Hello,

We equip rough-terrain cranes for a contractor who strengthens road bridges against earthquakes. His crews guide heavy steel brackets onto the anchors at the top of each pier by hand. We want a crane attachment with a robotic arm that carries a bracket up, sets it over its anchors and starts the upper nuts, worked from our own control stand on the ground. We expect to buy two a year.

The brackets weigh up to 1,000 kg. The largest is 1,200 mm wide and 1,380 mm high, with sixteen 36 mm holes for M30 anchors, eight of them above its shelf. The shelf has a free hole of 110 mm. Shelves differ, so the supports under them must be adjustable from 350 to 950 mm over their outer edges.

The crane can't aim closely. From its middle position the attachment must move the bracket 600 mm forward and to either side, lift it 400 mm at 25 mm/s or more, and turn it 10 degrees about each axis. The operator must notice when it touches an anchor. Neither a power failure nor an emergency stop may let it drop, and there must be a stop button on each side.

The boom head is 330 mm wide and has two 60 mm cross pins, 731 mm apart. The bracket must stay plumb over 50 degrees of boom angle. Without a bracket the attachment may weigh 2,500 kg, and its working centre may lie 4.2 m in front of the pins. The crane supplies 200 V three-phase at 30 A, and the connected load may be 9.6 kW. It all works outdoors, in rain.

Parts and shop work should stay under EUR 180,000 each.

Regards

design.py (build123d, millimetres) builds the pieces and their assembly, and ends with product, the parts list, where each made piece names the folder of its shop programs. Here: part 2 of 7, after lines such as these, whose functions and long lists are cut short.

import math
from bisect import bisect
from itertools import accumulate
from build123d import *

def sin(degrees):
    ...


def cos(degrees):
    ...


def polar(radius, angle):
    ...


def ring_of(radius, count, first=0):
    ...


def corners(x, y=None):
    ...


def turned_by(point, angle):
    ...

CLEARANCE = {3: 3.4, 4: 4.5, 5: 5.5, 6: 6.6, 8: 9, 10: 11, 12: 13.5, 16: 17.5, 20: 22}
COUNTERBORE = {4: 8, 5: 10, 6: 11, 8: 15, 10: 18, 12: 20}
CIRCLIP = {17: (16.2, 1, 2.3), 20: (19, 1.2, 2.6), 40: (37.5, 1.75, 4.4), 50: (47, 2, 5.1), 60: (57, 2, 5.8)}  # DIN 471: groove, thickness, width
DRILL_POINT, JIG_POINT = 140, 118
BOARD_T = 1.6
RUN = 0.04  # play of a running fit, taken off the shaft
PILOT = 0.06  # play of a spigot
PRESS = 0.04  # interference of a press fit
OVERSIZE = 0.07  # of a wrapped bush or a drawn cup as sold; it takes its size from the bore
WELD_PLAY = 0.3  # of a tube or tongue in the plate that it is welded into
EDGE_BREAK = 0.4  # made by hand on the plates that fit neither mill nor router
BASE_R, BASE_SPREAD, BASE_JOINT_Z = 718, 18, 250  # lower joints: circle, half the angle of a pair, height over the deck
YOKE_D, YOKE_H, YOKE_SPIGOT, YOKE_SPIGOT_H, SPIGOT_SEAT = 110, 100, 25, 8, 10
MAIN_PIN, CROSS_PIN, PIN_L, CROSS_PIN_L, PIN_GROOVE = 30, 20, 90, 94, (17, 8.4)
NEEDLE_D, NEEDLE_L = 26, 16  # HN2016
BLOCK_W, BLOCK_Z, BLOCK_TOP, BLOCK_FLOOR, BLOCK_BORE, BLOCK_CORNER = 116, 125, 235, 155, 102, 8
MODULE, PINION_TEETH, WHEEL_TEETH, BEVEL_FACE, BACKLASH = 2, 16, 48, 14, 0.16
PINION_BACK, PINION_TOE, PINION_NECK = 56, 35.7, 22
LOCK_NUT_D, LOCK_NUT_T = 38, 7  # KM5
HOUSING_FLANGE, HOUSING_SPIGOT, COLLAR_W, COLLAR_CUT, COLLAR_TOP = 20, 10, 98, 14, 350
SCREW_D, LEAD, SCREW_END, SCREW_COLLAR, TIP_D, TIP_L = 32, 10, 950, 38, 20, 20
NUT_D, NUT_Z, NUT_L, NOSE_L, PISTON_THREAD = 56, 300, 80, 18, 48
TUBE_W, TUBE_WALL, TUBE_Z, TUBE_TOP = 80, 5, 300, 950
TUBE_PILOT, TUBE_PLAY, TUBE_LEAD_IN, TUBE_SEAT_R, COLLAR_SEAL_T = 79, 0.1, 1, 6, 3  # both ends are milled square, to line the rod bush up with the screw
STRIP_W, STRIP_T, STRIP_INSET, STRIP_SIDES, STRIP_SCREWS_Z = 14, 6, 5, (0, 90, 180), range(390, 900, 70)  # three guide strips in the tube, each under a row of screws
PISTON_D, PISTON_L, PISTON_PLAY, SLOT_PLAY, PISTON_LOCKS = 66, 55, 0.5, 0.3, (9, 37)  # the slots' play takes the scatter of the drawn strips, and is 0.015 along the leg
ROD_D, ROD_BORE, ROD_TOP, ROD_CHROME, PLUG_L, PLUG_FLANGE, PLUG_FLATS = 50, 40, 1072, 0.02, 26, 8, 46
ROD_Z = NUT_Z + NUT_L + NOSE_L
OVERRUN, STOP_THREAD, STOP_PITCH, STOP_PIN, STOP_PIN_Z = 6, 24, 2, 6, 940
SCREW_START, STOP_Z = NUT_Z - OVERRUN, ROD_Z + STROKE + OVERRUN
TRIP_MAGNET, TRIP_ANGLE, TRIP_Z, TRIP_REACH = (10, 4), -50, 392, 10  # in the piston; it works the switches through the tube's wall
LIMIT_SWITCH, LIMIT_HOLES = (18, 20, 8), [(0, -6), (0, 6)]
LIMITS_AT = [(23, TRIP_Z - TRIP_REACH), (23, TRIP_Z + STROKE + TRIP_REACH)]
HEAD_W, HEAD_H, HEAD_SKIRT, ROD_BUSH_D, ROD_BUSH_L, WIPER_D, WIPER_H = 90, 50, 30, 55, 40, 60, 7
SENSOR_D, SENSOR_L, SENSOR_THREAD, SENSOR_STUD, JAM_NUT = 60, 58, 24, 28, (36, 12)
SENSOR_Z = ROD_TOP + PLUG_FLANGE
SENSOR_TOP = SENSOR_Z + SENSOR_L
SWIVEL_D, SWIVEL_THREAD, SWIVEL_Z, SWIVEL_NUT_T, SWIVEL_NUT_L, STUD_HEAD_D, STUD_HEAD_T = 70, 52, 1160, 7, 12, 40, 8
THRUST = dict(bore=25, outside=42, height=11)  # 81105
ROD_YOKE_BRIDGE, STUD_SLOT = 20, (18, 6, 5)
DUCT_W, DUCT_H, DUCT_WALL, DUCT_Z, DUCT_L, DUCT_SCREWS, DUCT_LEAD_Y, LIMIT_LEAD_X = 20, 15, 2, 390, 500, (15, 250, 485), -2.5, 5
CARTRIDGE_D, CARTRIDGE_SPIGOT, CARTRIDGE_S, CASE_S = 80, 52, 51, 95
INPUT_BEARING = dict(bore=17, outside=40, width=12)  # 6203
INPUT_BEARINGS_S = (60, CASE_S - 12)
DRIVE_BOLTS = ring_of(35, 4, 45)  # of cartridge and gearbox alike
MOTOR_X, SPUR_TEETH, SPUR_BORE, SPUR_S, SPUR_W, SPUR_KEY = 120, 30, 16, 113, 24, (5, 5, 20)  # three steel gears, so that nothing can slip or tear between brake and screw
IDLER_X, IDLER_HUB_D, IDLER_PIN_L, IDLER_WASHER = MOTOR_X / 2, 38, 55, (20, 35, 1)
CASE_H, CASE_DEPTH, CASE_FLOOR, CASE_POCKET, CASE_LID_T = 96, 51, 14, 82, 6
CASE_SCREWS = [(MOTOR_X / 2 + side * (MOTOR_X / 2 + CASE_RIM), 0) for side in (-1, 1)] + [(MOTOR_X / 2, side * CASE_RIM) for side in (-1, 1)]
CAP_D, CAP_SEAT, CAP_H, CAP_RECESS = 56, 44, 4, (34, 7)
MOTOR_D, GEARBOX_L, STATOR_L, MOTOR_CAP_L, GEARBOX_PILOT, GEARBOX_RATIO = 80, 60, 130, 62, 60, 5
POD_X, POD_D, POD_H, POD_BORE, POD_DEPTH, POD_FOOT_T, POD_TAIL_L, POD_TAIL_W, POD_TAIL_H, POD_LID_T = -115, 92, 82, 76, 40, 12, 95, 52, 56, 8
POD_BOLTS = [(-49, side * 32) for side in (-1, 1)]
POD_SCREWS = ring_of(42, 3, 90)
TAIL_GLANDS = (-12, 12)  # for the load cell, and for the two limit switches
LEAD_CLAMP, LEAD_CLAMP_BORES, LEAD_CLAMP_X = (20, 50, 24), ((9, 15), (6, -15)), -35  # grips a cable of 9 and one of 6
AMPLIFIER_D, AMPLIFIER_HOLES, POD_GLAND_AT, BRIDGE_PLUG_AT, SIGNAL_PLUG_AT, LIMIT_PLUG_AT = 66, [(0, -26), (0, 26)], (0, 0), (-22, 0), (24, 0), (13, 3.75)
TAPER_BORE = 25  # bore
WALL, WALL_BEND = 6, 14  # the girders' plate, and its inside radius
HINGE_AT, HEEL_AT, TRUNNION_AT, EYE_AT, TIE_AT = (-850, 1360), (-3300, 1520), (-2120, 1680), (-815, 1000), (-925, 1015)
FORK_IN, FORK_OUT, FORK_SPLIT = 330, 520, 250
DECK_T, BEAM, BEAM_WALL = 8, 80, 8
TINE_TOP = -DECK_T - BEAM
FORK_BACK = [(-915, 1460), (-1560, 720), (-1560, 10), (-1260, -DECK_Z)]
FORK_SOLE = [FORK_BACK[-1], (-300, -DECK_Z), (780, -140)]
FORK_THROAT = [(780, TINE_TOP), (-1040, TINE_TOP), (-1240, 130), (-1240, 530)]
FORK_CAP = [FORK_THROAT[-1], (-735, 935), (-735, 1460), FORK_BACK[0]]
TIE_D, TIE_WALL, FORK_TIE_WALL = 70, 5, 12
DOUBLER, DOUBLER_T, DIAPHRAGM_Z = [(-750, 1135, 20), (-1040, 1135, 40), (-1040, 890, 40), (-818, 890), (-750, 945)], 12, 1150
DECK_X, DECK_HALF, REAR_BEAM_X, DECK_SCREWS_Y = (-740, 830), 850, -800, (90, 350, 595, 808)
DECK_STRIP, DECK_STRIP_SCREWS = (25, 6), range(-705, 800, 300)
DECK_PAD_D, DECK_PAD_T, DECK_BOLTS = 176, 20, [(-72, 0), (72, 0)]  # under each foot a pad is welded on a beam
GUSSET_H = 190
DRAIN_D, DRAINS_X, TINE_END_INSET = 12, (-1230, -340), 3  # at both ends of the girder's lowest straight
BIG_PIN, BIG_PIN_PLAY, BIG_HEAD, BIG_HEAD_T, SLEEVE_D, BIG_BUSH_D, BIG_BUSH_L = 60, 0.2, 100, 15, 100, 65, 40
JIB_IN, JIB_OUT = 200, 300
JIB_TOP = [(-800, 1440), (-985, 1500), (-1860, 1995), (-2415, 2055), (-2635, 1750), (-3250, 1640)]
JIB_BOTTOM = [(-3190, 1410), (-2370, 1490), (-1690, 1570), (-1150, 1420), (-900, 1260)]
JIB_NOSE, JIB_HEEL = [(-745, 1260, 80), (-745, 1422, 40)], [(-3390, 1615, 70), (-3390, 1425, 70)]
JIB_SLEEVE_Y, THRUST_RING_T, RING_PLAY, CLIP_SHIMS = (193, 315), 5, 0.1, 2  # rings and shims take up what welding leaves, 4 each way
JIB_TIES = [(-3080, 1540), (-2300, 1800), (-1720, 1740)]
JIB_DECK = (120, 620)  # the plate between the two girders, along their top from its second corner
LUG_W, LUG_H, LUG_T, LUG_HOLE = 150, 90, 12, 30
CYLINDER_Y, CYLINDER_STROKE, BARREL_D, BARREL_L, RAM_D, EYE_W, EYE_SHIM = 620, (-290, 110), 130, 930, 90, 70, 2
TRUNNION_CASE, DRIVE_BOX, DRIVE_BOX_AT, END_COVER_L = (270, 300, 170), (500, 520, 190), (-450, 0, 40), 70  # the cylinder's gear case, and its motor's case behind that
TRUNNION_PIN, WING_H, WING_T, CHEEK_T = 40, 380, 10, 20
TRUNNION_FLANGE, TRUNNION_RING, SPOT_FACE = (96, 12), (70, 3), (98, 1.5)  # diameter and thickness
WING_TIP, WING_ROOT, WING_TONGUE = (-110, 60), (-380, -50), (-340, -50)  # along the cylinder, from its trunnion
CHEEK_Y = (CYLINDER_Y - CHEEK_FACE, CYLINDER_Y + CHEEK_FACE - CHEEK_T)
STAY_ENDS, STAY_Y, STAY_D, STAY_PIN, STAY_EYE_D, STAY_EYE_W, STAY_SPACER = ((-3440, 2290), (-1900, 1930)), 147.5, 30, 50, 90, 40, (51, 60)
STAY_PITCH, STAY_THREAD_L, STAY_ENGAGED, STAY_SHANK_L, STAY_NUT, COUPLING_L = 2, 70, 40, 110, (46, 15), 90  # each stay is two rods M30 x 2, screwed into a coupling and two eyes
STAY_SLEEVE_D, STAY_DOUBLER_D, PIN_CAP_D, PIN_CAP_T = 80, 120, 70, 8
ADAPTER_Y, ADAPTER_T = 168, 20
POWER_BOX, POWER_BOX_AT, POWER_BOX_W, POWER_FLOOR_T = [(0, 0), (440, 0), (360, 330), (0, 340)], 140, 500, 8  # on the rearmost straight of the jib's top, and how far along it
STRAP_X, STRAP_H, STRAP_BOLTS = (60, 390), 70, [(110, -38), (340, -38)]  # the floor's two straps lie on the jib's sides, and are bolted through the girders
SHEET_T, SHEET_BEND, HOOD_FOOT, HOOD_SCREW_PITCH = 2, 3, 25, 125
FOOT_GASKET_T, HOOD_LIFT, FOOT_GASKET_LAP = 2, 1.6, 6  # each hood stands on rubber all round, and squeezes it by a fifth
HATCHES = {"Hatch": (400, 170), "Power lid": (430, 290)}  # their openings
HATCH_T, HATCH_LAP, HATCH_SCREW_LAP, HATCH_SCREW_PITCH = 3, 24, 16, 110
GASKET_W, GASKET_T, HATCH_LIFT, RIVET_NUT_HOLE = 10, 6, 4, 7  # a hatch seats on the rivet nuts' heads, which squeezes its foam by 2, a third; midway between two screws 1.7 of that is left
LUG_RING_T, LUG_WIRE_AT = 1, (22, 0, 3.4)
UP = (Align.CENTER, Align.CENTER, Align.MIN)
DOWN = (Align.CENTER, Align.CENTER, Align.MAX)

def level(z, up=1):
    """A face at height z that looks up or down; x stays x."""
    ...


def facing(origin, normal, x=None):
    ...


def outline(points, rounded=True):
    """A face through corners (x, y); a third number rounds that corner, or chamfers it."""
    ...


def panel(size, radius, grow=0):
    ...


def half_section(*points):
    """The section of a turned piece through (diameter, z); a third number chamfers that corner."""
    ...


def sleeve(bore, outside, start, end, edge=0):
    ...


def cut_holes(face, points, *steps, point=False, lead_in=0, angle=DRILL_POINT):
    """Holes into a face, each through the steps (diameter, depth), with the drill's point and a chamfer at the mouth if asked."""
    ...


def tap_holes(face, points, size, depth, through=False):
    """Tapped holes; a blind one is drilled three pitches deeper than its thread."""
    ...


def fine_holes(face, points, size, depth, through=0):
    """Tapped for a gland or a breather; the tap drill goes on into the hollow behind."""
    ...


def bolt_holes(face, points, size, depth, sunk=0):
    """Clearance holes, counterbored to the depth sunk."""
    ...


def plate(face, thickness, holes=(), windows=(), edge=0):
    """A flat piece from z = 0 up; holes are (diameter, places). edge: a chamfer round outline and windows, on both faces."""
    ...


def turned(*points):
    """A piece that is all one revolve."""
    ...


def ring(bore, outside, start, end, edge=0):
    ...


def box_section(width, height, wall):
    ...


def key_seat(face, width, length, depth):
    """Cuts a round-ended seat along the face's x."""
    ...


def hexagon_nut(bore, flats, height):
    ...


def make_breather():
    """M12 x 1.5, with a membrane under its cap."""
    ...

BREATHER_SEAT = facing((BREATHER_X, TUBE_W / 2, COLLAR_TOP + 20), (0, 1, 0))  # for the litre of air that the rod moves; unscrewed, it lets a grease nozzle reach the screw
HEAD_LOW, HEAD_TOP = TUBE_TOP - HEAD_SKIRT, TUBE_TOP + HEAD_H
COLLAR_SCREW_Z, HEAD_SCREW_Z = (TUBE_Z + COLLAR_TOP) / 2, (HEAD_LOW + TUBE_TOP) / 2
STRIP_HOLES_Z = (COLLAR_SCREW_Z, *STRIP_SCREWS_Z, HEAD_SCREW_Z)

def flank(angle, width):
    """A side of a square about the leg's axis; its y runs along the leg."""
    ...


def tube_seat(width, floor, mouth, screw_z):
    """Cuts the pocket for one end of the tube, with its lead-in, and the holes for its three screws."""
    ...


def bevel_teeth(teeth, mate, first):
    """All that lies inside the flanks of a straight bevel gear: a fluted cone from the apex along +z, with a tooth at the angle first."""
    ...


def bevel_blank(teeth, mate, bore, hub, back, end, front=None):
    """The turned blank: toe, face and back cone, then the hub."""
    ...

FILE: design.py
def make_stop_collar():
    """Screwed against the screw's shoulder, then drilled with it and pinned. At the drive's 45 kN the nut presses on it with 140 MPa, and the screw's end is at 120."""
    with BuildPart() as collar:
        revolve(half_section((STOP_THREAD, STOP_Z), (SCREW_COLLAR, STOP_Z, 0.3), (SCREW_COLLAR, SCREW_END, 1), (STOP_THREAD, SCREW_END)), Axis.Z)
        cut_holes(flank(0, SCREW_COLLAR), [(0, STOP_PIN_Z)], (STOP_PIN, SCREW_COLLAR))
    return collar.part


def make_stop_pin():
    """Its slit isn't drawn"""
    return ring(STOP_PIN - 2.4, STOP_PIN + PRESS, 1 - SCREW_COLLAR / 2, SCREW_COLLAR / 2 - 1, 0.4)


def make_ball_nut():
    return turned((SCREW_D, NUT_Z), (NUT_D, NUT_Z, 1), (NUT_D, NUT_Z + NUT_L), (PISTON_THREAD, NUT_Z + NUT_L), (PISTON_THREAD, ROD_Z, 1), (SCREW_D, ROD_Z))


def make_lock_nut():
    with BuildPart() as nut:
        revolve(half_section((TAPER_BORE, 0), (LOCK_NUT_D, 0), (LOCK_NUT_D, LOCK_NUT_T, 2), (TAPER_BORE, LOCK_NUT_T)), Axis.Z)
        with PolarLocations(LOCK_NUT_D / 2, 4):
            Box(4, 5, 3 * LOCK_NUT_T, mode=Mode.SUBTRACT)
    return nut.part


def make_tip_guide():
    """Steadies the screw's free end in the rod."""
    return ring(TIP_D + 0.15, ROD_BORE - 0.5, SCREW_END, SCREW_END + TIP_L, 1)


def make_piston():
    """Joins nut and rod; its three slots run on the tube's strips, and take the screw's torque."""
    low, floor = NUT_Z + NUT_L, TUBE_W / 2 - TUBE_WALL - STRIP_T - PISTON_PLAY
    with BuildPart() as piston:
        revolve(sleeve(PISTON_THREAD, PISTON_D, low, low + PISTON_L), Axis.Z)
        with Locations(*[Rot(0, 0, angle) * Pos(floor, 0, low) for angle in STRIP_SIDES]):
            Box(STRIP_W, STRIP_W + SLOT_PLAY, PISTON_L, align=(Align.MIN, Align.CENTER, Align.MIN), mode=Mode.SUBTRACT)
        tap_holes(flank(-90, PISTON_D), [(0, low + z) for z in PISTON_LOCKS], 6, 12, through=True)
        cut_holes(flank(TRIP_ANGLE, PISTON_D), [(0, TRIP_Z)], (TRIP_MAGNET[0] + 0.1, TRIP_MAGNET[1] + 0.5), point=True, angle=JIG_POINT)
    return piston.part


def make_trip_magnet():
    return ring(0, TRIP_MAGNET[0], 0, TRIP_MAGNET[1], 0.2)


def make_limit_switch():
    """Its lead leaves toward -x."""
    return plate(panel(LIMIT_SWITCH[:2], 2), LIMIT_SWITCH[2], [(CLEARANCE[3], LIMIT_HOLES)])


ROD_SHOULDER = NUT_Z + NUT_L + PISTON_L + 3
ROD_SEAM = ROD_SHOULDER + 2  # at full stroke it is still 10 short of the bush, and of the tip guide
ROD_GROUND = ROD_D - RUN - 2 * ROD_CHROME  # with its chrome the rod ends at f7


def make_rod_end():
    """Screws into the piston. Butt welded to the rod on a mandrel; the rod is then ground on this end and the plug, and so runs true with the thread."""
    return turned((ROD_BORE, ROD_Z), (PISTON_THREAD, ROD_Z, 1), (PISTON_THREAD, ROD_SHOULDER), (ROD_D, ROD_SHOULDER), (ROD_D, ROD_SEAM), (ROD_BORE, ROD_SEAM))


def make_rod():
    return ring(ROD_BORE, ROD_GROUND, ROD_SEAM, ROD_TOP)


def make_rod_plug():
    with BuildPart() as plug:
        revolve(half_section((SENSOR_THREAD, ROD_TOP - PLUG_L), (ROD_BORE - WELD_PLAY, ROD_TOP - PLUG_L, 1), (ROD_BORE - WELD_PLAY, ROD_TOP), (ROD_GROUND, ROD_TOP), (ROD_GROUND, SENSOR_Z, 1), (SENSOR_THREAD, SENSOR_Z)), Axis.Z)
        with Locations((0, 0, ROD_TOP)):
            Box(2 * ROD_D, PLUG_FLATS, 4 * PLUG_L, mode=Mode.INTERSECT)
    return plug.part


def make_force_sensor():
    top = SENSOR_TOP
    with BuildPart() as sensor:
        revolve(half_section((0, SENSOR_Z - SENSOR_STUD), (SENSOR_THREAD, SENSOR_Z - SENSOR_STUD, 1), (SENSOR_THREAD, SENSOR_Z), (SENSOR_D, SENSOR_Z, 2), (SENSOR_D, top, 2), (SENSOR_THREAD, top),
                             (SENSOR_THREAD, top - SENSOR_STUD), (0, top - SENSOR_STUD)), Axis.Z)
        with Locations((-SENSOR_D / 2, 0, SENSOR_Z + SENSOR_L / 2)):
            Box(20, 26, 44)  # terminal box
    return sensor.part


def make_jam_nut():
    return hexagon_nut(SENSOR_THREAD, *JAM_NUT)


STUD_HEAD_Z = SWIVEL_Z + SWIVEL_NUT_L + THRUST["height"]
STUD_THREAD = (SENSOR_TOP - SENSOR_STUD + 2, SENSOR_TOP + JAM_NUT[1] + 1)


def make_swivel_stud():
    top, journal = STUD_HEAD_Z + STUD_HEAD_T, THRUST["bore"] - RUN
    end, shoulder = STUD_THREAD[0], STUD_THREAD[1] + 3
    with BuildPart() as stud:
        revolve(half_section((0, end), (SENSOR_THREAD, end, 1.5), (SENSOR_THREAD, shoulder), (journal, shoulder), (journal, STUD_HEAD_Z), (STUD_HEAD_D, STUD_HEAD_Z),
                             (STUD_HEAD_D, top, 0.5), (journal, top), (journal, top + 9, 1), (0, top + 9)), Axis.Z)
        with BuildSketch(level(top + 9)):
            SlotOverall(*STUD_SLOT[:2])  # for the driver
        extrude(amount=-STUD_SLOT[2], mode=Mode.SUBTRACT)
    return stud.part


def make_swivel_nut():
    """Sets the thrust bearings' play, so its flange stands clear of the yoke; a set screw locks it."""
    low, top, flange = SWIVEL_Z - SWIVEL_NUT_T, SWIVEL_Z + SWIVEL_NUT_L, SWIVEL_Z - 0.5
    with BuildPart() as nut:
        revolve(half_section((THRUST["bore"] + 0.1, low, 0.5), (SWIVEL_D + 4, low, 1), (SWIVEL_D + 4, flange), (SWIVEL_THREAD - 2.5, flange), (SWIVEL_THREAD - 2.5, SWIVEL_Z + 3), (SWIVEL_THREAD, SWIVEL_Z + 3),
                             (SWIVEL_THREAD, top, 1), (THRUST["bore"] + 0.1, top, 0.5)), Axis.Z)
        with Locations((0, 0, SWIVEL_Z)):
            Box(2 * SWIVEL_D, SWIVEL_D, 4 * SWIVEL_NUT_L, mode=Mode.INTERSECT)  # spanner flats
    return nut.part


def make_thrust_housing_washer():
    """With the caged rollers."""
    return turned((THRUST["bore"] + 1, 0), (THRUST["outside"], 0, 0.5), (THRUST["outside"], 3.3), (THRUST["outside"] - 2, 3.3), (THRUST["outside"] - 2, 7.7), (THRUST["bore"] + 2, 7.7), (THRUST["bore"] + 2, 3.3), (THRUST["bore"] + 1, 3.3))


def make_thrust_shaft_washer():
    return ring(THRUST["bore"], THRUST["outside"] - 0.4, 7.7, THRUST["height"])


def make_tube():
    """Stock square tube. It only guides: the thrust goes from the screw's bearings straight to the foot."""
    pilot = TUBE_PILOT - TUBE_PLAY
    with BuildPart() as tube:
        extrude(level(TUBE_Z) * box_section(TUBE_W, TUBE_W, TUBE_WALL), TUBE_TOP - TUBE_Z)
        for start, end in ((TUBE_Z, COLLAR_TOP), (HEAD_LOW, TUBE_TOP)):
            with BuildSketch(level(start)):
                Rectangle(2 * TUBE_W, 2 * TUBE_W)
                Rectangle(pilot, pilot, mode=Mode.SUBTRACT)
            extrude(amount=end - start, mode=Mode.SUBTRACT)
        for z, inward in ((TUBE_Z, 1), (TUBE_TOP, -1)):
            for angle in range(0, 360, 90):
                lead_in = outline([(pilot / 2 - TUBE_LEAD_IN, z), (pilot / 2, z), (pilot / 2, z + inward * TUBE_LEAD_IN)])
                extrude(Plane.XZ.rotated((0, 0, angle)) * lead_in, TUBE_W, both=True, mode=Mode.SUBTRACT)
        for angle in STRIP_SIDES:
            bolt_holes(flank(angle, TUBE_W), [(0, z) for z in STRIP_HOLES_Z], 5, TUBE_WALL)
        tap_holes(flank(-90, TUBE_W), [(0, DUCT_Z + z) for z in DUCT_SCREWS], 4, TUBE_WALL, through=True)
        tap_holes(flank(-90, TUBE_W), [hole for at in LIMITS_AT for hole in around(at, LIMIT_HOLES)], 3, TUBE_WALL, through=True)
        fine_holes(BREATHER_SEAT, [(0, 0)], 12, TUBE_WALL)
    return tube.part


def make_guide_strip():
    """Bright flat bar, greased; its screws are tightened with the piston run up beside them"""
    with BuildPart() as guide:
        extrude(level(TUBE_Z + STRIP_INSET) * panel((STRIP_T, STRIP_W), 0), TUBE_TOP - TUBE_Z - 2 * STRIP_INSET)
        tap_holes(flank(0, STRIP_T), [(0, z) for z in STRIP_HOLES_Z], 5, STRIP_T, through=True)
    return guide.part


def make_head():
    """Caps the tube; its pocket and the bush's seat are cut in one set-up."""
    with BuildPart() as head:
        extrude(level(HEAD_LOW) * panel((HEAD_W, HEAD_W), 2 * TUBE_WALL), HEAD_TOP - HEAD_LOW)
        tube_seat(HEAD_W, TUBE_TOP, HEAD_LOW, HEAD_SCREW_Z)
        cut_holes(level(TUBE_TOP, -1), [(0, 0)], (ROD_BUSH_D, ROD_BUSH_L), (ROD_D + 1, HEAD_H), lead_in=0.5)
        cut_holes(level(HEAD_TOP), [(0, 0)], (WIPER_D, WIPER_H), lead_in=0.5)
    return head.part


def make_rod_bush():
    return ring(ROD_D, ROD_BUSH_D + OVERSIZE, 0, ROD_BUSH_L, 0.5)


def make_wiper():
    """As sold: the case oversize, the lip undersize."""
    case, lip = WIPER_D + 0.25, ROD_D - 0.8
    return turned((ROD_D + 2, 0), (case, 0, 0.5), (case, WIPER_H), (ROD_D + 4, WIPER_H), (ROD_D + 1, WIPER_H + 3), (lip, WIPER_H + 3), (ROD_D + 1, WIPER_H - 2))


def make_duct():
    """Leads the cables of force sensor and upper limit switch down the tube."""
    with BuildPart() as duct:
        with BuildSketch():
            Rectangle(DUCT_W, DUCT_H)
            Rectangle(DUCT_W - 2 * DUCT_WALL, DUCT_H - 2 * DUCT_WALL, mode=Mode.SUBTRACT)
        extrude(amount=DUCT_L)
        cut_holes(facing((0, -DUCT_H / 2, 0), (0, -1, 0)), [(0, z) for z in DUCT_SCREWS], (COUNTERBORE[4], DUCT_H / 2), (CLEARANCE[4], DUCT_H))
    return duct.part


def make_duct_plug():
    """Grips the cables where they leave the duct; the spare hole drains it."""
    with BuildPart() as plug:
        Box(DUCT_W, DUCT_H, 2, align=UP)
        Box(DUCT_W - 2 * DUCT_WALL + 0.4, DUCT_H - 2 * DUCT_WALL + 0.4, 8, align=DOWN)
        cut_holes(level(2), [(0, DUCT_LEAD_Y)], (4, 10))
        cut_holes(level(2), [(side * LIMIT_LEAD_X, DUCT_LEAD_Y) for side in (1, -1)], (3, 10))
    return plug.part


def make_lead_clamp():
    """Both halves as one"""
    length, _, height = LEAD_CLAMP
    with BuildPart() as clamp:
        Box(*LEAD_CLAMP, align=UP)
        for d, y in LEAD_CLAMP_BORES:
            cut_holes(facing((length / 2, y, height / 2), (1, 0, 0)), [(0, 0)], (d, length))
        bolt_holes(level(height), [(0, 0)], 6, height)
    return clamp.part


# ---------------------------------------------------------------- The cross drive: origin on the leg's axis, z outward along the input shaft, x toward the motor


def make_cartridge():
    face, seat = BLOCK_W / 2, INPUT_BEARING["outside"] - PRESS / 2
    inner, outer = INPUT_BEARINGS_S[0] + INPUT_BEARING["width"], INPUT_BEARINGS_S[1]
    with BuildPart() as cartridge:
        revolve(half_section((seat, CARTRIDGE_S, 0.5), (CARTRIDGE_SPIGOT - PILOT, CARTRIDGE_S, 1), (CARTRIDGE_SPIGOT - PILOT, face), (CARTRIDGE_D + 4, face), (CARTRIDGE_D + 4, CASE_S), (GEARBOX_PILOT - PILOT, CASE_S),
                             (GEARBOX_PILOT - PILOT, CASE_S + 3, 0.5), (seat, CASE_S + 3, 0.5), (seat, outer), (seat - 6, outer), (seat - 6, inner), (seat, inner)), Axis.Z)
        bolt_holes(level(CASE_S), DRIVE_BOLTS, 6, CASE_S - face)
    return cartridge.part


SPUR_KEY_S, SHAFT_END_S = SPUR_S + SPUR_W / 2, SPUR_S + SPUR_W - 0.5
KEY_SIDE = lambda radius, s: Plane((radius, 0, s), x_dir=(0, 0, 1), z_dir=(1, 0, 0))


def make_bevel_pinion():
    """Cut on its shaft: its rim is too thin for a key that would bear the leg's torque."""
    journal, (groove, clip, _) = INPUT_BEARING["bore"] + 0.01, CIRCLIP[INPUT_BEARING["bore"]]
    with BuildPart() as pinion:
        revolve(bevel_blank(PINION_TEETH, WHEEL_TEETH, 0, PINION_NECK, PINION_BACK - 4, PINION_BACK, PINION_TOE), Axis.Z)
        add(bevel_teeth(PINION_TEETH, WHEEL_TEETH, 90), mode=Mode.INTERSECT)
        revolve(half_section((0, PINION_BACK), (PINION_NECK, PINION_BACK), (PINION_NECK, INPUT_BEARINGS_S[0]), (journal, INPUT_BEARINGS_S[0]), (journal, CASE_S), (groove, CASE_S), (groove, CASE_S + clip + 0.3),
                             (journal, CASE_S + clip + 0.3), (journal, SPUR_S), (SPUR_BORE - 0.02, SPUR_S), (SPUR_BORE - 0.02, SHAFT_END_S, 0.5), (0, SHAFT_END_S)), Axis.Z)
        cut_holes(level(SHAFT_END_S), [(0, 0)], (6, 16))
        key_seat(KEY_SIDE(SPUR_BORE / 2 + 0.1, SPUR_KEY_S), SPUR_KEY[0], SPUR_KEY[2], 3.1)
    return pinion.part


def make_input_inner_ring():
    return ring(INPUT_BEARING["bore"], 24.4, 0, INPUT_BEARING["width"])


def make_input_outer_ring():
    return ring(24.5, INPUT_BEARING["outside"], 0, INPUT_BEARING["width"], 0.3)


def stadium(width):
    return outline([(MOTOR_X / 2 + x, y, width / 2) for x, y in corners((MOTOR_X + width) / 2, width / 2)])


def make_gear_case():
    """Packed with grease."""
    top, floor = CASE_S + CASE_DEPTH, CASE_S + CASE_FLOOR
    with BuildPart() as case:
        extrude(level(CASE_S) * stadium(CASE_H), CASE_DEPTH)
        extrude(level(floor) * stadium(CASE_POCKET), CASE_DEPTH, mode=Mode.SUBTRACT)
        for x in (0, MOTOR_X):
            cut_holes(level(CASE_S, -1), [(x, 0)], (GEARBOX_PILOT, 4), (30, CASE_FLOOR), lead_in=0.5)
            bolt_holes(level(floor).move(Pos(x, 0, 0)), DRIVE_BOLTS, 6, CASE_FLOOR, 4)
        cut_holes(level(CASE_S, -1), [(IDLER_X, 0)], (CROSS_PIN - PRESS, CASE_FLOOR), lead_in=0.5)
        tap_holes(level(top), CASE_SCREWS, 4, 10)
    return case.part


def make_gear_cover():
    """Laid on with sealant; it steadies the idler's pin."""
    with BuildPart() as cover:
        extrude(stadium(CASE_H), CASE_LID_T)
        with BuildSketch(level(CASE_LID_T)):
            with Locations((MOTOR_X / 2, 0)):
                SlotOverall(MOTOR_X - CAP_D - 2, 14)  # rib between the caps
        extrude(amount=CAP_H)
        cut_holes(level(CASE_LID_T), [(0, 0), (MOTOR_X, 0)], (CAP_SEAT, CASE_LID_T), lead_in=0.5)
        cut_holes(level(0, -1), [(IDLER_X, 0)], (CROSS_PIN + RUN, IDLER_PIN_L - CASE_DEPTH + 0.3), lead_in=0.5)
        bolt_holes(level(CASE_LID_T), CASE_SCREWS, 4, CASE_LID_T)
    return cover.part


def make_shaft_cap():
    """Closes the cover over a gear's end screw."""
    return turned((0, -CASE_LID_T), (CAP_SEAT + 0.09, -CASE_LID_T, 0.5), (CAP_SEAT + 0.09, 0), (CAP_D, 0), (CAP_D, CAP_H, 1), (CAP_RECESS[0], CAP_H), (CAP_RECESS[0], CAP_H - CAP_RECESS[1]), (0, CAP_H - CAP_RECESS[1]))


def spur_teeth():
    """The face of a spur gear, with a tooth along x."""
    pitch = MODULE * SPUR_TEETH / 2
    base = pitch * cos(20)
    involute = lambda r: math.sqrt(max(r, base) ** 2 / base**2 - 1) - math.acos(base / max(r, base))
    half = lambda r: math.degrees((math.pi * MODULE - BACKLASH) / 4 / pitch + involute(pitch) - involute(r))
    root, knee, middle, tip = pitch - 1.25 * MODULE, base + 0.1, pitch, pitch + MODULE
    edges, step = [], 360 / SPUR_TEETH
    for k in range(SPUR_TEETH):
        at = lambda r, side, turn=0: Vector(*polar(r, (k + turn) * step + side * half(r)))
        edges += [Edge.make_line(at(root, -1), at(knee, -1)), Edge.make_three_point_arc(at(knee, -1), at(middle, -1), at(tip, -1)), Edge.make_three_point_arc(at(tip, -1), at(tip, 0), at(tip, 1)),
                  Edge.make_three_point_arc(at(tip, 1), at(middle, 1), at(knee, 1)), Edge.make_line(at(knee, 1), at(root, 1)), Edge.make_line(at(root, 1), at(root, -1, 1))]
    return Face(Wire(edges))


def make_spur_gear():
    """At the leg's peak force its teeth are at 70 MPa, and its key at 150."""
    with BuildPart() as gear:
        extrude(spur_teeth(), SPUR_W)
        for face in (level(SPUR_W), level(0, -1)):
            cut_holes(face, [(0, 0)], (SPUR_BORE, SPUR_W / 2), lead_in=0.5)
        with Locations((SPUR_BORE / 2, 0, 0)):
            Box(2 * 2.3, SPUR_KEY[0], 3 * SPUR_W, mode=Mode.SUBTRACT)
    return gear.part


IDLER_ENDS = (CASE_S + CASE_FLOOR + IDLER_WASHER[2] + 0.1 - SPUR_S, CASE_S + CASE_DEPTH - IDLER_WASHER[2] - 0.1 - SPUR_S)


def make_idler():
    """Runs on a needle cup, between two washers."""
    with BuildPart() as idler:
        extrude(spur_teeth(), SPUR_W)
        revolve(sleeve(0, IDLER_HUB_D, *IDLER_ENDS, 0.5), Axis.Z)
        for z, up in zip(IDLER_ENDS, (-1, 1)):
            cut_holes(level(z, up), [(0, 0)], (NEEDLE_D, SPUR_W), lead_in=0.5)
    return idler.part


def make_idler_pin():
    return ring(0, CROSS_PIN - 0.01, 0, IDLER_PIN_L, 0.5)


def make_idler_washer():
    bore, outside, thickness = IDLER_WASHER
    return ring(bore + 0.1, outside, 0, thickness)


def make_end_washer():
    return ring(CLEARANCE[6], 22, 0, 2)


# The geared servo motor: origin on the gearbox's face, the shaft toward +z


def make_gearbox_case():
    with BuildPart() as case:
        revolve(half_section((20.1, 3), (GEARBOX_PILOT - PILOT, 3, 0.5), (GEARBOX_PILOT - PILOT, 0), (MOTOR_D, 0, 1), (MOTOR_D, -GEARBOX_L), (22, -GEARBOX_L), (22, 6 - GEARBOX_L), (66, 6 - GEARBOX_L), (66, -22), (20.1, -22)), Axis.Z)
        cut_holes(level(0), DRIVE_BOLTS, (6, 13))
    return case.part


CARRIER_END = SHAFT_END_S - CASE_S


def make_gearbox_carrier():
    """Output shaft, carrier and three planets."""
    seat, end = SPUR_S - CASE_S, CARRIER_END
    with BuildPart() as carrier:
        revolve(half_section((0, -32), (60, -32), (60, -22.1), (20, -22.1), (20, seat), (SPUR_BORE - 0.02, seat), (SPUR_BORE - 0.02, end, 0.5), (0, end)), Axis.Z)
        cut_holes(level(end), [(0, 0)], (6, 16))
        with Locations(*[(x, y, -32) for x, y in ring_of(20.6, 3)]):
            Cylinder(12.3, 20, align=DOWN)
        key_seat(KEY_SIDE(SPUR_BORE / 2 + 0.1, SPUR_KEY_S - CASE_S), SPUR_KEY[0], SPUR_KEY[2], 3.1)
    return carrier.part


MOTOR_BACK = -GEARBOX_L - STATOR_L


def make_servo_stator():
    return turned((15.1, -GEARBOX_L), (MOTOR_D - 4, -GEARBOX_L), (MOTOR_D - 4, MOTOR_BACK), (15.1, MOTOR_BACK), (15.1, MOTOR_BACK + 10), (43, MOTOR_BACK + 10), (43, -GEARBOX_L - 12), (15.1, -GEARBOX_L - 12))


def make_servo_rotor():
    """Sun wheel, magnets, and the tail that carries brake disc and encoder."""
    front, back = -GEARBOX_L - 12.1, MOTOR_BACK + 10.1
    return turned((0, -33), (16.4, -33), (16.4, -52), (15, -52), (15, front), (22, front), (22, front - 8), (42, front - 8), (42, back + 8), (22, back + 8), (22, back), (15, back), (15, MOTOR_BACK - 30), (9, MOTOR_BACK - 30), (9, MOTOR_BACK - 48), (0, MOTOR_BACK - 48))

def make_servo_brake():
    return turned((15.1, MOTOR_BACK), (70, MOTOR_BACK), (70, MOTOR_BACK - 20), (62, MOTOR_BACK - 20), (62, MOTOR_BACK - 25), (70, MOTOR_BACK - 25), (70, MOTOR_BACK - 31), (15.1, MOTOR_BACK - 31))


def make_servo_encoder():
    return turned((9.1, MOTOR_BACK - 31), (48, MOTOR_BACK - 31), (48, MOTOR_BACK - 54, 2), (0, MOTOR_BACK - 54), (0, MOTOR_BACK - 49), (9.1, MOTOR_BACK - 49))


MOTOR_PLUGS = (MOTOR_BACK - 16, MOTOR_BACK - 46)  # power and brake, encoder


def make_servo_cap():
    end = MOTOR_BACK - MOTOR_CAP_L
    with BuildPart() as cap:
        revolve(half_section((72, MOTOR_BACK), (MOTOR_D + 8, MOTOR_BACK, 2), (MOTOR_D + 8, end, 6), (0, end), (0, end + 4), (72, end + 4)), Axis.Z)
        for z in MOTOR_PLUGS:
            with Locations((-MOTOR_D / 2 + 2, 0, z)):
                Cylinder(11, 24, rotation=(0, -90, 0), align=UP)  # keyed sockets
    return cap.part


# The amplifier pod: origin on its own axis, in the gear block's face


POD_FLOOR, POD_TAIL_TOP = POD_H - POD_DEPTH, POD_TAIL_H + 10
POD_TAIL_END = facing((-POD_TAIL_L, 0, POD_TAIL_H), (-1, 0, 0))


def make_pod():
    reach = POD_BOLTS[0][0] - POD_X + 6
    with BuildPart() as pod:
        extrude(outline([(0, -POD_D / 2), (reach, -POD_D / 2, 4), (reach, -24, 3), (reach - 14, -18, 11), (reach - 14, 18, 11), (reach, 24, 3), (reach, POD_D / 2, 4), (0, POD_D / 2)]), POD_FOOT_T)
        with BuildSketch() as tail:
            Circle(POD_D / 2)
            add(outline([(0, -POD_TAIL_W / 2), (0, POD_TAIL_W / 2), (-POD_TAIL_L, POD_TAIL_W / 2, 4), (-POD_TAIL_L, -POD_TAIL_W / 2, 4)]))
            fillet([v for v in tail.vertices() if abs(abs(v.Y) - POD_TAIL_W / 2) < 0.01 and v.X > -POD_D / 2], 11)
        extrude(amount=POD_TAIL_TOP)
        Cylinder(POD_D / 2, POD_H, align=UP)
        cut_holes(level(POD_H), [(0, 0)], (POD_BORE, POD_DEPTH), lead_in=0.5)
        tap_holes(level(POD_H), POD_SCREWS, 4, 10)
        tap_holes(level(POD_FLOOR), AMPLIFIER_HOLES, 3, 7)
        bolt_holes(level(POD_FOOT_T), [(x - POD_X, y) for x, y in POD_BOLTS], 6, POD_FOOT_T)
        fine_holes(level(0, -1), [POD_GLAND_AT], 12, 10, POD_FLOOR)
        fine_holes(POD_TAIL_END, [(y, 0) for y in TAIL_GLANDS], 12, 10, POD_TAIL_L - POD_BORE / 2 + 8)
    return pod.part


POD_LID_GROOVE = (40, 66, 3)  # inside, outside, floor
LID_SPIGOT, O_RING, O_RING_GROOVE = 8, (72, 2), (72.8, 2.6)  # bore and cord; its groove squeezes it by 20 per cent
LID_SEAL = [(d, -LID_SPIGOT / 2 + side * O_RING_GROOVE[1] / 2) for d, side in ((POD_BORE - 0.2, -1), (O_RING_GROOVE[0], -1), (O_RING_GROOVE[0], 1), (POD_BORE - 0.2, 1))]
POD_LID_SECTION = [(0, -LID_SPIGOT), (POD_BORE - 0.2, -LID_SPIGOT, 0.5), *LID_SEAL, (POD_BORE - 0.2, 0), (POD_D, 0), (POD_D, POD_LID_T, 1), (POD_LID_GROOVE[0], POD_LID_T), (POD_LID_GROOVE[0], POD_LID_T + 2, 1), (0, POD_LID_T + 2)]


def make_pod_lid():
    with BuildPart() as lid:
        revolve(half_section(*POD_LID_SECTION), Axis.Z)
        revolve(sleeve(*POD_LID_GROOVE, POD_LID_T), Axis.Z, mode=Mode.SUBTRACT)
        bolt_holes(level(POD_LID_T), POD_SCREWS, 4, POD_LID_T)
    return lid.part


def make_lid_seal():
    with BuildPart() as seal:
        Torus(sum(O_RING) / 2, O_RING[1] / 2)
    return seal.part


def make_amplifier_board():
    with BuildSketch() as disc:
        Circle(AMPLIFIER_D / 2)
    return plate(disc.sketch, BOARD_T, [(3.2, AMPLIFIER_HOLES), (10, [POD_GLAND_AT])])


# ---------------------------------------------------------------- Bent plate


def bent_section(points, thickness, radius):
    """The section of a bent strip whose outer face runs through the points, with the metal on their left."""
    spots = [Vector(*p[:2]) for p in points]
    ways = [(b - a).normalized() for a, b in zip(spots, spots[1:])]
    outer, inner = [], []
    for spot, come, go in zip(spots, [ways[0], *ways], [*ways, ways[-1]]):
        turn = come.cross(go).Z
        inward = Vector(-come.Y - go.Y, come.X + go.X) * (thickness / (1 + come.dot(go)))
        radii = (0, 0) if abs(turn) < 1e-6 else (radius + thickness, radius) if turn > 0 else (radius, radius + thickness)
        outer.append((spot.X, spot.Y, radii[0]))
        inner.append((spot.X + inward.X, spot.Y + inward.Y, radii[1]))
    return outline(outer + inner[::-1])


def strip(points, width, thickness=WALL, radius=WALL_BEND):
    with BuildPart() as piece:
        extrude(Plane.XZ * bent_section(points, thickness, radius), width / 2, both=True)
    return piece.part


def along(a, b, distance):
    length = math.dist(a[:2], b[:2])
    return a[0] + (b[0] - a[0]) * distance / length, a[1] + (b[1] - a[1]) * distance / length


def heading(a, b):
    return math.degrees(math.atan2(b[1] - a[1], b[0] - a[0]))


def shortened(points, start, end):
    """Leaves room for the next strip, and a vee for the weld."""
    return [along(points[0], points[1], start), *points[1:-1], along(points[-1], points[-2], end)]


def rounded(points, radius):
    return [(*p[:2], radius) for p in points]


def above_floor(profile, height):
    """A hood's profile, from that height over its floor."""
    return [along(profile[0], profile[1], height / sin(heading(*profile[:2]))), *profile[1:-1], along(profile[-1], profile[-2], height / sin(heading(profile[-1], profile[-2])))]


def hood_line(profile):
    """A hood's outer face, from the tip of one foot to the tip of the other."""
    top = HOOD_LIFT + SHEET_T
    return [(profile[0][0] + HOOD_FOOT, top), *above_floor(profile, top), (profile[-1][0] - HOOD_FOOT, top)]


def hood_screws(profile, width):
    span = width - 80
    gaps = math.ceil(span / HOOD_SCREW_PITCH)
    return [(x, span * (k / gaps - 0.5)) for x in (profile[0][0] + HOOD_FOOT - 9, profile[-1][0] - HOOD_FOOT + 9) for k in range(gaps + 1)]


def foot_gasket(profile, half, screwed):
    """Lies under a hood's two feet and the edges of its ends. half: the hood's half width at an x."""
    frame = lambda ends, lap: outline([(x, side * (half(x) + lap), 3) for x, side in ((ends[0], -1), (ends[0], 1), (ends[1], 1), (ends[1], -1))])
    front, rear = profile[0][0], profile[-1][0]
    return plate(frame((front + HOOD_FOOT, rear - HOOD_FOOT), FOOT_GASKET_LAP), FOOT_GASKET_T, [(CLEARANCE[5], hood_screws(profile, screwed))], [frame((front - FOOT_GASKET_LAP, rear + FOOT_GASKET_LAP), -FOOT_GASKET_LAP)])


def hood_face(profile, k, at=(0, 0)):
    """The outside of a hood's k-th panel: x runs across the hood, y along its profile."""
    slope = heading(*profile[k:k + 2])
    x, z = along(*profile[k:k + 2], at[1])
    return Plane((x, at[0], z), x_dir=(0, 1, 0), z_dir=(sin(slope), 0, -cos(slope)))


def hatch_screws(kind):
    """Evenly along all four sides."""
    x, y = (size / 2 for size in HATCHES[kind])
    spread = lambda half: [half * (2 * k / gaps - 1) for gaps in [math.ceil(2 * half / HATCH_SCREW_PITCH)] for k in range(gaps + 1)]
    return [hole for side in (1, -1) for hole in [*((u, side * (y + HATCH_SCREW_LAP)) for u in spread(x)), *((side * (x + HATCH_SCREW_LAP), v) for v in spread(y + HATCH_SCREW_LAP)[1:-1])]]


def hood(profile, width, hatches, screwed=None):
    with BuildPart() as piece:
        extrude(Plane.XZ * bent_section(hood_line(profile), SHEET_T, SHEET_BEND), width / 2, both=True)
        bolt_holes(level(HOOD_LIFT + SHEET_T), hood_screws(profile, screwed or width), 5, SHEET_T)
        for kind, face in hatches:
            extrude(face * panel(HATCHES[kind], 15), -SHEET_T, mode=Mode.SUBTRACT)
            cut_holes(face, hatch_screws(kind), (RIVET_NUT_HOLE, SHEET_T))
    return piece.part


def hatch(kind):
    return plate(panel([size + 2 * HATCH_LAP for size in HATCHES[kind]], 6), HATCH_T, [(CLEARANCE[5], hatch_screws(kind)), (12.2, [(0, 0)])])


def hatch_gasket(kind):
    return plate(panel(HATCHES[kind], 15, GASKET_W), GASKET_T, windows=[panel(HATCHES[kind], 15)])


def make_hatch():
    """Units, boards and plugs are reached and changed through these, with the hoods left on."""
    return hatch("Hatch")


def make_hatch_gasket():
    return hatch_gasket("Hatch")


def make_power_lid():
    """Slides out sideways under the stays. Every unit of the box and each of their screws lies under its opening, and the screws beside the stays."""
    return hatch("Power lid")


def make_power_lid_gasket():
    return hatch_gasket("Power lid")


def make_drain_plug():
    """At the low end of a box's floor: water leaves by the cross hole, and no spray gets in"""
    with BuildPart() as plug:
        add(make_breather())
        cut_holes(facing((0, 9, 2), (0, 1, 0)), [(0, 0)], (2.5, 18))
    return plug.part


RIVET_NUT_THREAD = (-3.4, -12)


def make_rivet_nut():
    """Closed, so that no water passes. Drawn at its length as set, without the fold"""
    neck, floor = RIVET_NUT_THREAD
    return turned((0, floor - 3), (RIVET_NUT_HOLE + PRESS, floor - 3, 0.6), (RIVET_NUT_HOLE + PRESS, 0), (10, 0), (10, HATCH_LIFT), (5.6, HATCH_LIFT), (5.6, neck), (5, neck), (5, floor), (0, floor))


def make_earth_lug():
    """The wire leaves along x."""
    with BuildPart() as lug:
        with BuildSketch():
            Circle(4.75)
            Rectangle(12, 4.8, align=(Align.MIN, Align.CENTER))
            Circle(2.65, mode=Mode.SUBTRACT)
        extrude(amount=LUG_RING_T)
        with Locations((LUG_WIRE_AT[0], 0, LUG_WIRE_AT[2])):
            Cylinder(3.3, 13.5, rotation=(0, 90, 0), align=DOWN)
    return lug.part


def hood_end(profile):
    front, *ridge, rear = above_floor(profile, HOOD_LIFT)
    return outline([front, *rounded(ridge, SHEET_T + SHEET_BEND), rear])


def bar(section, length):
    with BuildPart() as piece:
        extrude(section, length)
    return piece.part


def pipe_section(d, wall):
    with BuildSketch() as section:
        Circle(d / 2)
        Circle(d / 2 - wall, mode=Mode.SUBTRACT)
    return section.sketch


# ---------------------------------------------------------------- Fork: two box girders and the deck

GIRDER_W = FORK_OUT - FORK_IN - 2 * WALL
FORK_BACK_LINE, FORK_SOLE_LINE, FORK_CAP_LINE = shortened(FORK_BACK, 3, 3), shortened(FORK_SOLE, 3, 0), shortened(FORK_CAP, 1, 3)
BEND_OUT = WALL + WALL_BEND


def make_fork_back():
    return strip(FORK_BACK_LINE, GIRDER_W)


def make_fork_sole():
    """Its holes vent the girder while it is welded, let the cavity wax in, and let condensate out."""
    with BuildPart() as sole:
        add(strip(FORK_SOLE_LINE, GIRDER_W))
        cut_holes(level(FORK_SOLE[0][1], -1), [(x, 0) for x in DRAINS_X], (DRAIN_D, WALL))
    return sole.part


def make_tine_end():
    """Closes a girder's tip, from the sole's edge up; it leaves a ledge on walls and throat for the fillet"""
    half, height = (FORK_OUT - FORK_IN) / 2 - TINE_END_INSET, TINE_TOP - FORK_SOLE[2][1] - TINE_END_INSET
    return plate(outline([(-half, 0), (half, 0), (half, height, 2), (-half, height, 2)]), WALL)


def make_fork_throat():
    return strip(FORK_THROAT, GIRDER_W)


def make_fork_cap():
    return strip(FORK_CAP_LINE, GIRDER_W)


def make_fork_upright():
    """A girder's side is two plates, butt welded: in one it is too large for the laser"""
    shape = [(FORK_THROAT[3][0], FORK_SPLIT), FORK_CAP[0], *rounded(FORK_CAP[1:3], BEND_OUT), FORK_BACK[0], (*FORK_BACK[1], BEND_OUT), (FORK_BACK[1][0], FORK_SPLIT)]
    return plate(outline(shape), WALL, [(SLEEVE_D + WELD_PLAY, [HINGE_AT, EYE_AT]), (TIE_D + WELD_PLAY, [TIE_AT])])


def make_fork_tine():
    return plate(outline([(FORK_BACK[2][0], FORK_SPLIT), (*FORK_BACK[2], BEND_OUT), FORK_SOLE[0], (*FORK_SOLE[1], BEND_OUT), FORK_SOLE[2], FORK_THROAT[0], *rounded(FORK_THROAT[1:3], WALL_BEND), (FORK_THROAT[3][0], FORK_SPLIT)]), WALL)


HINGE_SLEEVE_Y, EYE_FACE_Y = (FORK_IN - 10, FORK_OUT + 25), CYLINDER_Y + EYE_W / 2 + EYE_SHIM + 0.3
HINGE_GRIP = HINGE_SLEEVE_Y[1] - JIB_SLEEVE_Y[0]
EYE_SLEEVE_Y = (EYE_FACE_Y - HINGE_GRIP, 2 * CYLINDER_Y - EYE_FACE_Y)
HEEL_GRIP = JIB_SLEEVE_Y[1] - ADAPTER_Y
PIN_END_PLAY = 0.5  # more than the thrust rings have, so the circlips bear no side load


def make_fork_doubler():
    return plate(outline(DOUBLER), DOUBLER_T, [(SLEEVE_D + WELD_PLAY, [EYE_AT]), (TIE_D + WELD_PLAY, [TIE_AT])])


def make_diaphragm():
    """Square-cut; it meets the sloping back in a vee for the weld."""
    slope = heading(FORK_BACK[1], FORK_BACK[0])
    rear, front = FORK_BACK[1][0] + ((DIAPHRAGM_Z + WALL - FORK_BACK[1][1]) * cos(slope) + WALL) / sin(slope), FORK_CAP[2][0] - WALL
    return plate(Pos((rear + front) / 2, 0) * panel((math.floor(front - rear), GIRDER_W), 5), WALL)


def make_hinge_sleeve():
    return ring(BIG_PIN + 0.1, SLEEVE_D, *HINGE_SLEEVE_Y, 1)


def make_eye_sleeve():
    return ring(BIG_PIN + 0.1, SLEEVE_D, *EYE_SLEEVE_Y, 1)


def make_eye_shim():
    """Chosen on assembly: to put the ram in line with its trunnion, and under each circlip to suit the welded width."""
    return ring(BIG_PIN, 75, 0, EYE_SHIM)


def make_thrust_ring():
    """Faced to suit the gap between two weldments; it takes their side load."""
    return ring(BIG_PIN + 0.5, SLEEVE_D, RING_PLAY / 2, THRUST_RING_T - RING_PLAY / 2)


def make_fork_tie():
    return bar(pipe_section(TIE_D, FORK_TIE_WALL), 2 * FORK_OUT)


def headed_pin(grip):
    """Its head bears at z = 0; a circlip holds the far end, over a pack of shims."""
    groove, clip, _ = CIRCLIP[BIG_PIN]
    shank, end = BIG_PIN - BIG_PIN_PLAY, -grip - CLIP_SHIMS * EYE_SHIM - PIN_END_PLAY
    return turned((0, end - clip - 8), (shank, end - clip - 8, 2), (shank, end - clip - 0.25), (groove, end - clip - 0.25), (groove, end), (shank, end), (shank, 0), (BIG_HEAD, 0), (BIG_HEAD, BIG_HEAD_T, 2), (0, BIG_HEAD_T))


def make_hinge_pin():
    return headed_pin(HINGE_GRIP)


def make_heel_pin():
    return headed_pin(HEEL_GRIP)


def make_big_bush():
    return ring(BIG_PIN, BIG_BUSH_D + OVERSIZE, 0, BIG_BUSH_L, 0.5)


def foot_places():
    return [polar(BASE_R, 120 * ((k + 1) // 2) + (1, -1)[k % 2] * BASE_SPREAD) for k in range(6)]


BEAMS_X = (REAR_BEAM_X, *sorted({round(x) for x, _ in foot_places()}))  # one under each two feet
DECK_SCREWS, STRIP_Y = [(x, y) for x in BEAMS_X[1:] for y in DECK_SCREWS_Y], DECK_HALF - DECK_STRIP[0] / 2
PAD_TOP = DECK_PAD_T - DECK_T


def make_deck_plate():
    """One half; the other is the same, turned over."""
    shape = outline([(DECK_X[0], 0.5), (DECK_X[1], 0.5), (DECK_X[1], DECK_HALF, 10), (DECK_X[0], DECK_HALF, 10)])
    return plate(shape, DECK_T, [(DECK_PAD_D + 8, [p for p in foot_places() if p[1] > 0]), (CLEARANCE[8], DECK_SCREWS), (8, [(x, STRIP_Y) for x in DECK_STRIP_SCREWS])], edge=EDGE_BREAK)


def make_deck_strip():
    return plate(Pos(sum(DECK_X) / 2, 0) * panel((DECK_X[1] - DECK_X[0], DECK_STRIP[0]), 10), DECK_STRIP[1], [(CLEARANCE[8], [(x, 0) for x in DECK_STRIP_SCREWS])], edge=EDGE_BREAK)


def make_deck_pad():
    """Drilled and tapped after welding, all six from one template."""
    return plate(Face(Wire.make_circle(DECK_PAD_D / 2)), DECK_PAD_T, [(YOKE_SPIGOT, [(0, 0)]), (16, DECK_BOLTS)])


def make_deck_beam():
    with BuildPart() as beam:
        extrude(box_section(BEAM, BEAM, BEAM_WALL), DECK_HALF, both=True)
        tap_holes(facing((0, BEAM / 2, 0), (0, 1, 0)), [(0, side * y) for y in DECK_SCREWS_Y for side in (-1, 1)], 8, BEAM_WALL, through=True)
    return beam.part


def make_gusset():
    reach = DECK_HALF - FORK_OUT - 10
    return plate(outline([(0, 0), (0, -GUSSET_H), (15, -GUSSET_H), (reach, -15), (reach, 0)]), WALL)


# ---------------------------------------------------------------- Jib, stays and boom adapter

JIB_W = JIB_OUT - JIB_IN - 2 * WALL
CYLINDER_ANGLE, CYLINDER_L = heading(TRUNNION_AT, EYE_AT), math.dist(TRUNNION_AT, EYE_AT)
STAY_L, STAY_OUT = math.dist(*STAY_ENDS), STAY_Y + STAY_EYE_W / 2 + 0.5


POWER_BOX_ANGLE = heading(JIB_TOP[5], JIB_TOP[4])
POWER_BOX_SEAT = along(JIB_TOP[5], JIB_TOP[4], POWER_BOX_AT)


def make_jib_side():
    top = [(*p, r) for p, r in zip(JIB_TOP[1:5], (WALL_BEND, BEND_OUT, BEND_OUT, WALL_BEND))]
    bottom = [(*p, r) for p, r in zip(JIB_BOTTOM, (60, BEND_OUT, WALL_BEND, WALL_BEND, 60))]
    slot = outline(corners((WING_TONGUE[1] - WING_TONGUE[0] + 1) / 2, (WING_T + WELD_PLAY) / 2))
    slots = [Pos(*TRUNNION_AT) * Rot(0, 0, CYLINDER_ANGLE) * Pos(sum(WING_TONGUE) / 2, side * (WING_H - WING_T) / 2) * slot for side in (1, -1)]
    holes = [(SLEEVE_D + WELD_PLAY, [HINGE_AT, HEEL_AT]), (TIE_D + WELD_PLAY, JIB_TIES), (STAY_SLEEVE_D + WELD_PLAY, [STAY_ENDS[1]]),
             (CLEARANCE[8], around(POWER_BOX_SEAT, [turned_by(hole, POWER_BOX_ANGLE) for hole in STRAP_BOLTS]))]
    return plate(outline([*top, *JIB_HEEL, *bottom, *JIB_NOSE]), WALL, holes, slots, EDGE_BREAK)


JIB_BOTTOM_LINE = shortened(JIB_BOTTOM, 10, 25)


def make_jib_top():
    return strip(JIB_TOP, JIB_W)


def make_jib_bottom():
    return strip(JIB_BOTTOM_LINE, JIB_W)


def make_jib_sleeve():
    low, high = JIB_SLEEVE_Y
    return turned((BIG_BUSH_D, low, 1), (SLEEVE_D, low, 1), (SLEEVE_D, high, 1), (BIG_BUSH_D, high, 1), (BIG_BUSH_D, high - BIG_BUSH_L), (BIG_PIN + 2, high - BIG_BUSH_L), (BIG_PIN + 2, low + BIG_BUSH_L), (BIG_BUSH_D, low + BIG_BUSH_L))


def make_jib_tie():
    return bar(pipe_section(TIE_D, TIE_WALL), 2 * JIB_OUT)


def make_jib_deck():
    return plate(outline([((JIB_DECK[0] + JIB_DECK[1]) / 2 + x, y, 3) for x, y in corners((JIB_DECK[1] - JIB_DECK[0]) / 2, JIB_IN)]), WALL)


def make_lifting_lug():
    return plate(outline([(-LUG_W / 2, 0), (LUG_W / 2, 0), (LUG_W / 2, 8), (0, LUG_H + 25, 35), (-LUG_W / 2, 8)]), LUG_T, [(LUG_HOLE, [(0, LUG_H / 2)])])


def make_wing():
    """Its tongue passes through both walls of the girder, and is butt welded to that of the other side."""
    tip = CHEEK_Y[1] + CHEEK_T
    return plate(outline([(WING_ROOT[0], JIB_OUT), (WING_TONGUE[0], JIB_OUT), (WING_TONGUE[0], 0), (WING_TONGUE[1], 0), (WING_ROOT[1], JIB_OUT), (WING_TIP[1], CHEEK_Y[0] - 20, 20), (WING_TIP[1], tip), (WING_TIP[0], tip)]), WING_T)


TRUNNION_BOLTS = [(0, -36), (0, 36)]


def make_trunnion_cheek():
    """Each pair is bored in line, spot faced and tapped after welding."""
    half = WING_H / 2 - WING_T
    with BuildPart() as cheek:
        extrude(outline([(WING_TIP[0], -half), (WING_TIP[1], -half), (140, 0, 50), (WING_TIP[1], half), (WING_TIP[0], half)]), CHEEK_T)
        cut_holes(level(CHEEK_T), [(0, 0)], SPOT_FACE, (TRUNNION_PIN, CHEEK_T))
        tap_holes(level(CHEEK_T), TRUNNION_BOLTS, 10, CHEEK_T, through=True)
    return cheek.part


def make_trunnion_pin():
    (flange, thickness), shank, end = TRUNNION_FLANGE, TRUNNION_PIN - RUN, SPOT_FACE[1] - CHEEK_T - TRUNNION_RING[1] - 42
    with BuildPart() as pin:
        revolve(half_section((0, end), (shank, end, 2), (shank, 0), (flange, 0), (flange, thickness, 1), (0, thickness)), Axis.Z)
        bolt_holes(level(thickness), TRUNNION_BOLTS, 10, thickness)
    return pin.part


def make_trunnion_ring():
    """Faced to suit the gap between cheek and cylinder."""
    return ring(TRUNNION_PIN + 0.5, TRUNNION_RING[0], RING_PLAY / 2, TRUNNION_RING[1] - RING_PLAY / 2)


def make_level_cylinder():
    """Origin in the trunnion, x toward the rod's eye."""
    (length, width, _), (long, across, high) = TRUNNION_CASE, DRIVE_BOX
    back = facing(Vector(DRIVE_BOX_AT) - (long / 2, 0, 0), (-1, 0, 0))
    with BuildPart() as cylinder:
        with Locations(DRIVE_BOX_AT):
            Box(*DRIVE_BOX)
        fillet(cylinder.edges().filter_by(Axis.X), 25)
        chamfer(cylinder.edges().group_by(Axis.X)[0], 8)
        with BuildSketch(back.offset(-END_COVER_L)):  # the end cover's seam
            Rectangle(2 * across, 2 * high)
            RectangleRounded(across - 4, high - 4, 23, mode=Mode.SUBTRACT)
        extrude(amount=2, mode=Mode.SUBTRACT)
        with Locations(*[back.location * Pos(*p) for p in corners(across / 2 - 30, high / 2 - 30)]):
            Cylinder(6.5, 5, align=UP)  # its screws
        with Locations(*[Pos(DRIVE_BOX_AT) * Pos(x, side * across / 2, z) for x in (END_COVER_L / 2 - long / 2, long / 2 - 40) for z in (40 - high / 2, high / 2 - 40) for side in (1, -1)]):
            Cylinder(5, 6, rotation=(90, 0, 0))
        with BuildSketch(Plane(Vector(DRIVE_BOX_AT) + (0, 0, high / 2))):  # louvres
            with GridLocations(long / 2.5, across / 3.5, 2, 3):
                SlotOverall(90, 14)
        extrude(amount=-4, mode=Mode.SUBTRACT)
        with Locations((60 - length / 2, 0, 0)):
            Box(*TRUNNION_CASE)
        Cylinder(BARREL_D / 2, BARREL_L, rotation=(0, 90, 0), align=UP)
        with Locations((BARREL_L, 0, 0)):
            Cylinder(BARREL_D / 2 + 3, 20, rotation=(0, 90, 0), align=DOWN)  # the wiper's collar
        cut_holes(facing((BARREL_L, 0, 0), (1, 0, 0)), [(0, 0)], (RAM_D + 0.1, BARREL_L - 70))
        for side in (1, -1):
            cut_holes(facing((0, side * width / 2, 0), (0, side, 0)), [(0, 0)], (TRUNNION_PIN, 44), lead_in=1)
    return cylinder.part


def make_level_ram():
    neck = CYLINDER_L - 75
    with BuildPart() as ram:
        revolve(Rot(0, 90, 0) * half_section((0, 100 - CYLINDER_STROKE[0]), (RAM_D, 100 - CYLINDER_STROKE[0]), (RAM_D, neck - 110), (RAM_D + 14, neck - 110, 3), (RAM_D + 14, neck - 30, 8), (60, neck - 30), (60, neck + 40), (0, neck + 40)), Axis.X)
        with Locations((CYLINDER_L, 0, 0)):
            Cylinder(SLEEVE_D / 2, EYE_W, rotation=(90, 0, 0))
        cut_holes(facing((CYLINDER_L, EYE_W / 2, 0), (0, 1, 0)), [(0, 0)], (BIG_PIN, EYE_W), lead_in=1)
    return ram.part


STAY_START = STAY_SHANK_L - STAY_ENGAGED
STAY_ROD_L = round((STAY_L - COUPLING_L) / 2 + STAY_ENGAGED - STAY_START)


def make_stay():
    """With 1000 kg at full reach each stay pulls 70 kN: 113 MPa in the thread, a sixth of its yield."""
    return ring(0, STAY_D, 0, STAY_ROD_L)


def make_stay_nut():
    return hexagon_nut(STAY_D, *STAY_NUT)


def make_stay_coupling():
    return hexagon_nut(STAY_D, STAY_NUT[0], COUPLING_L)
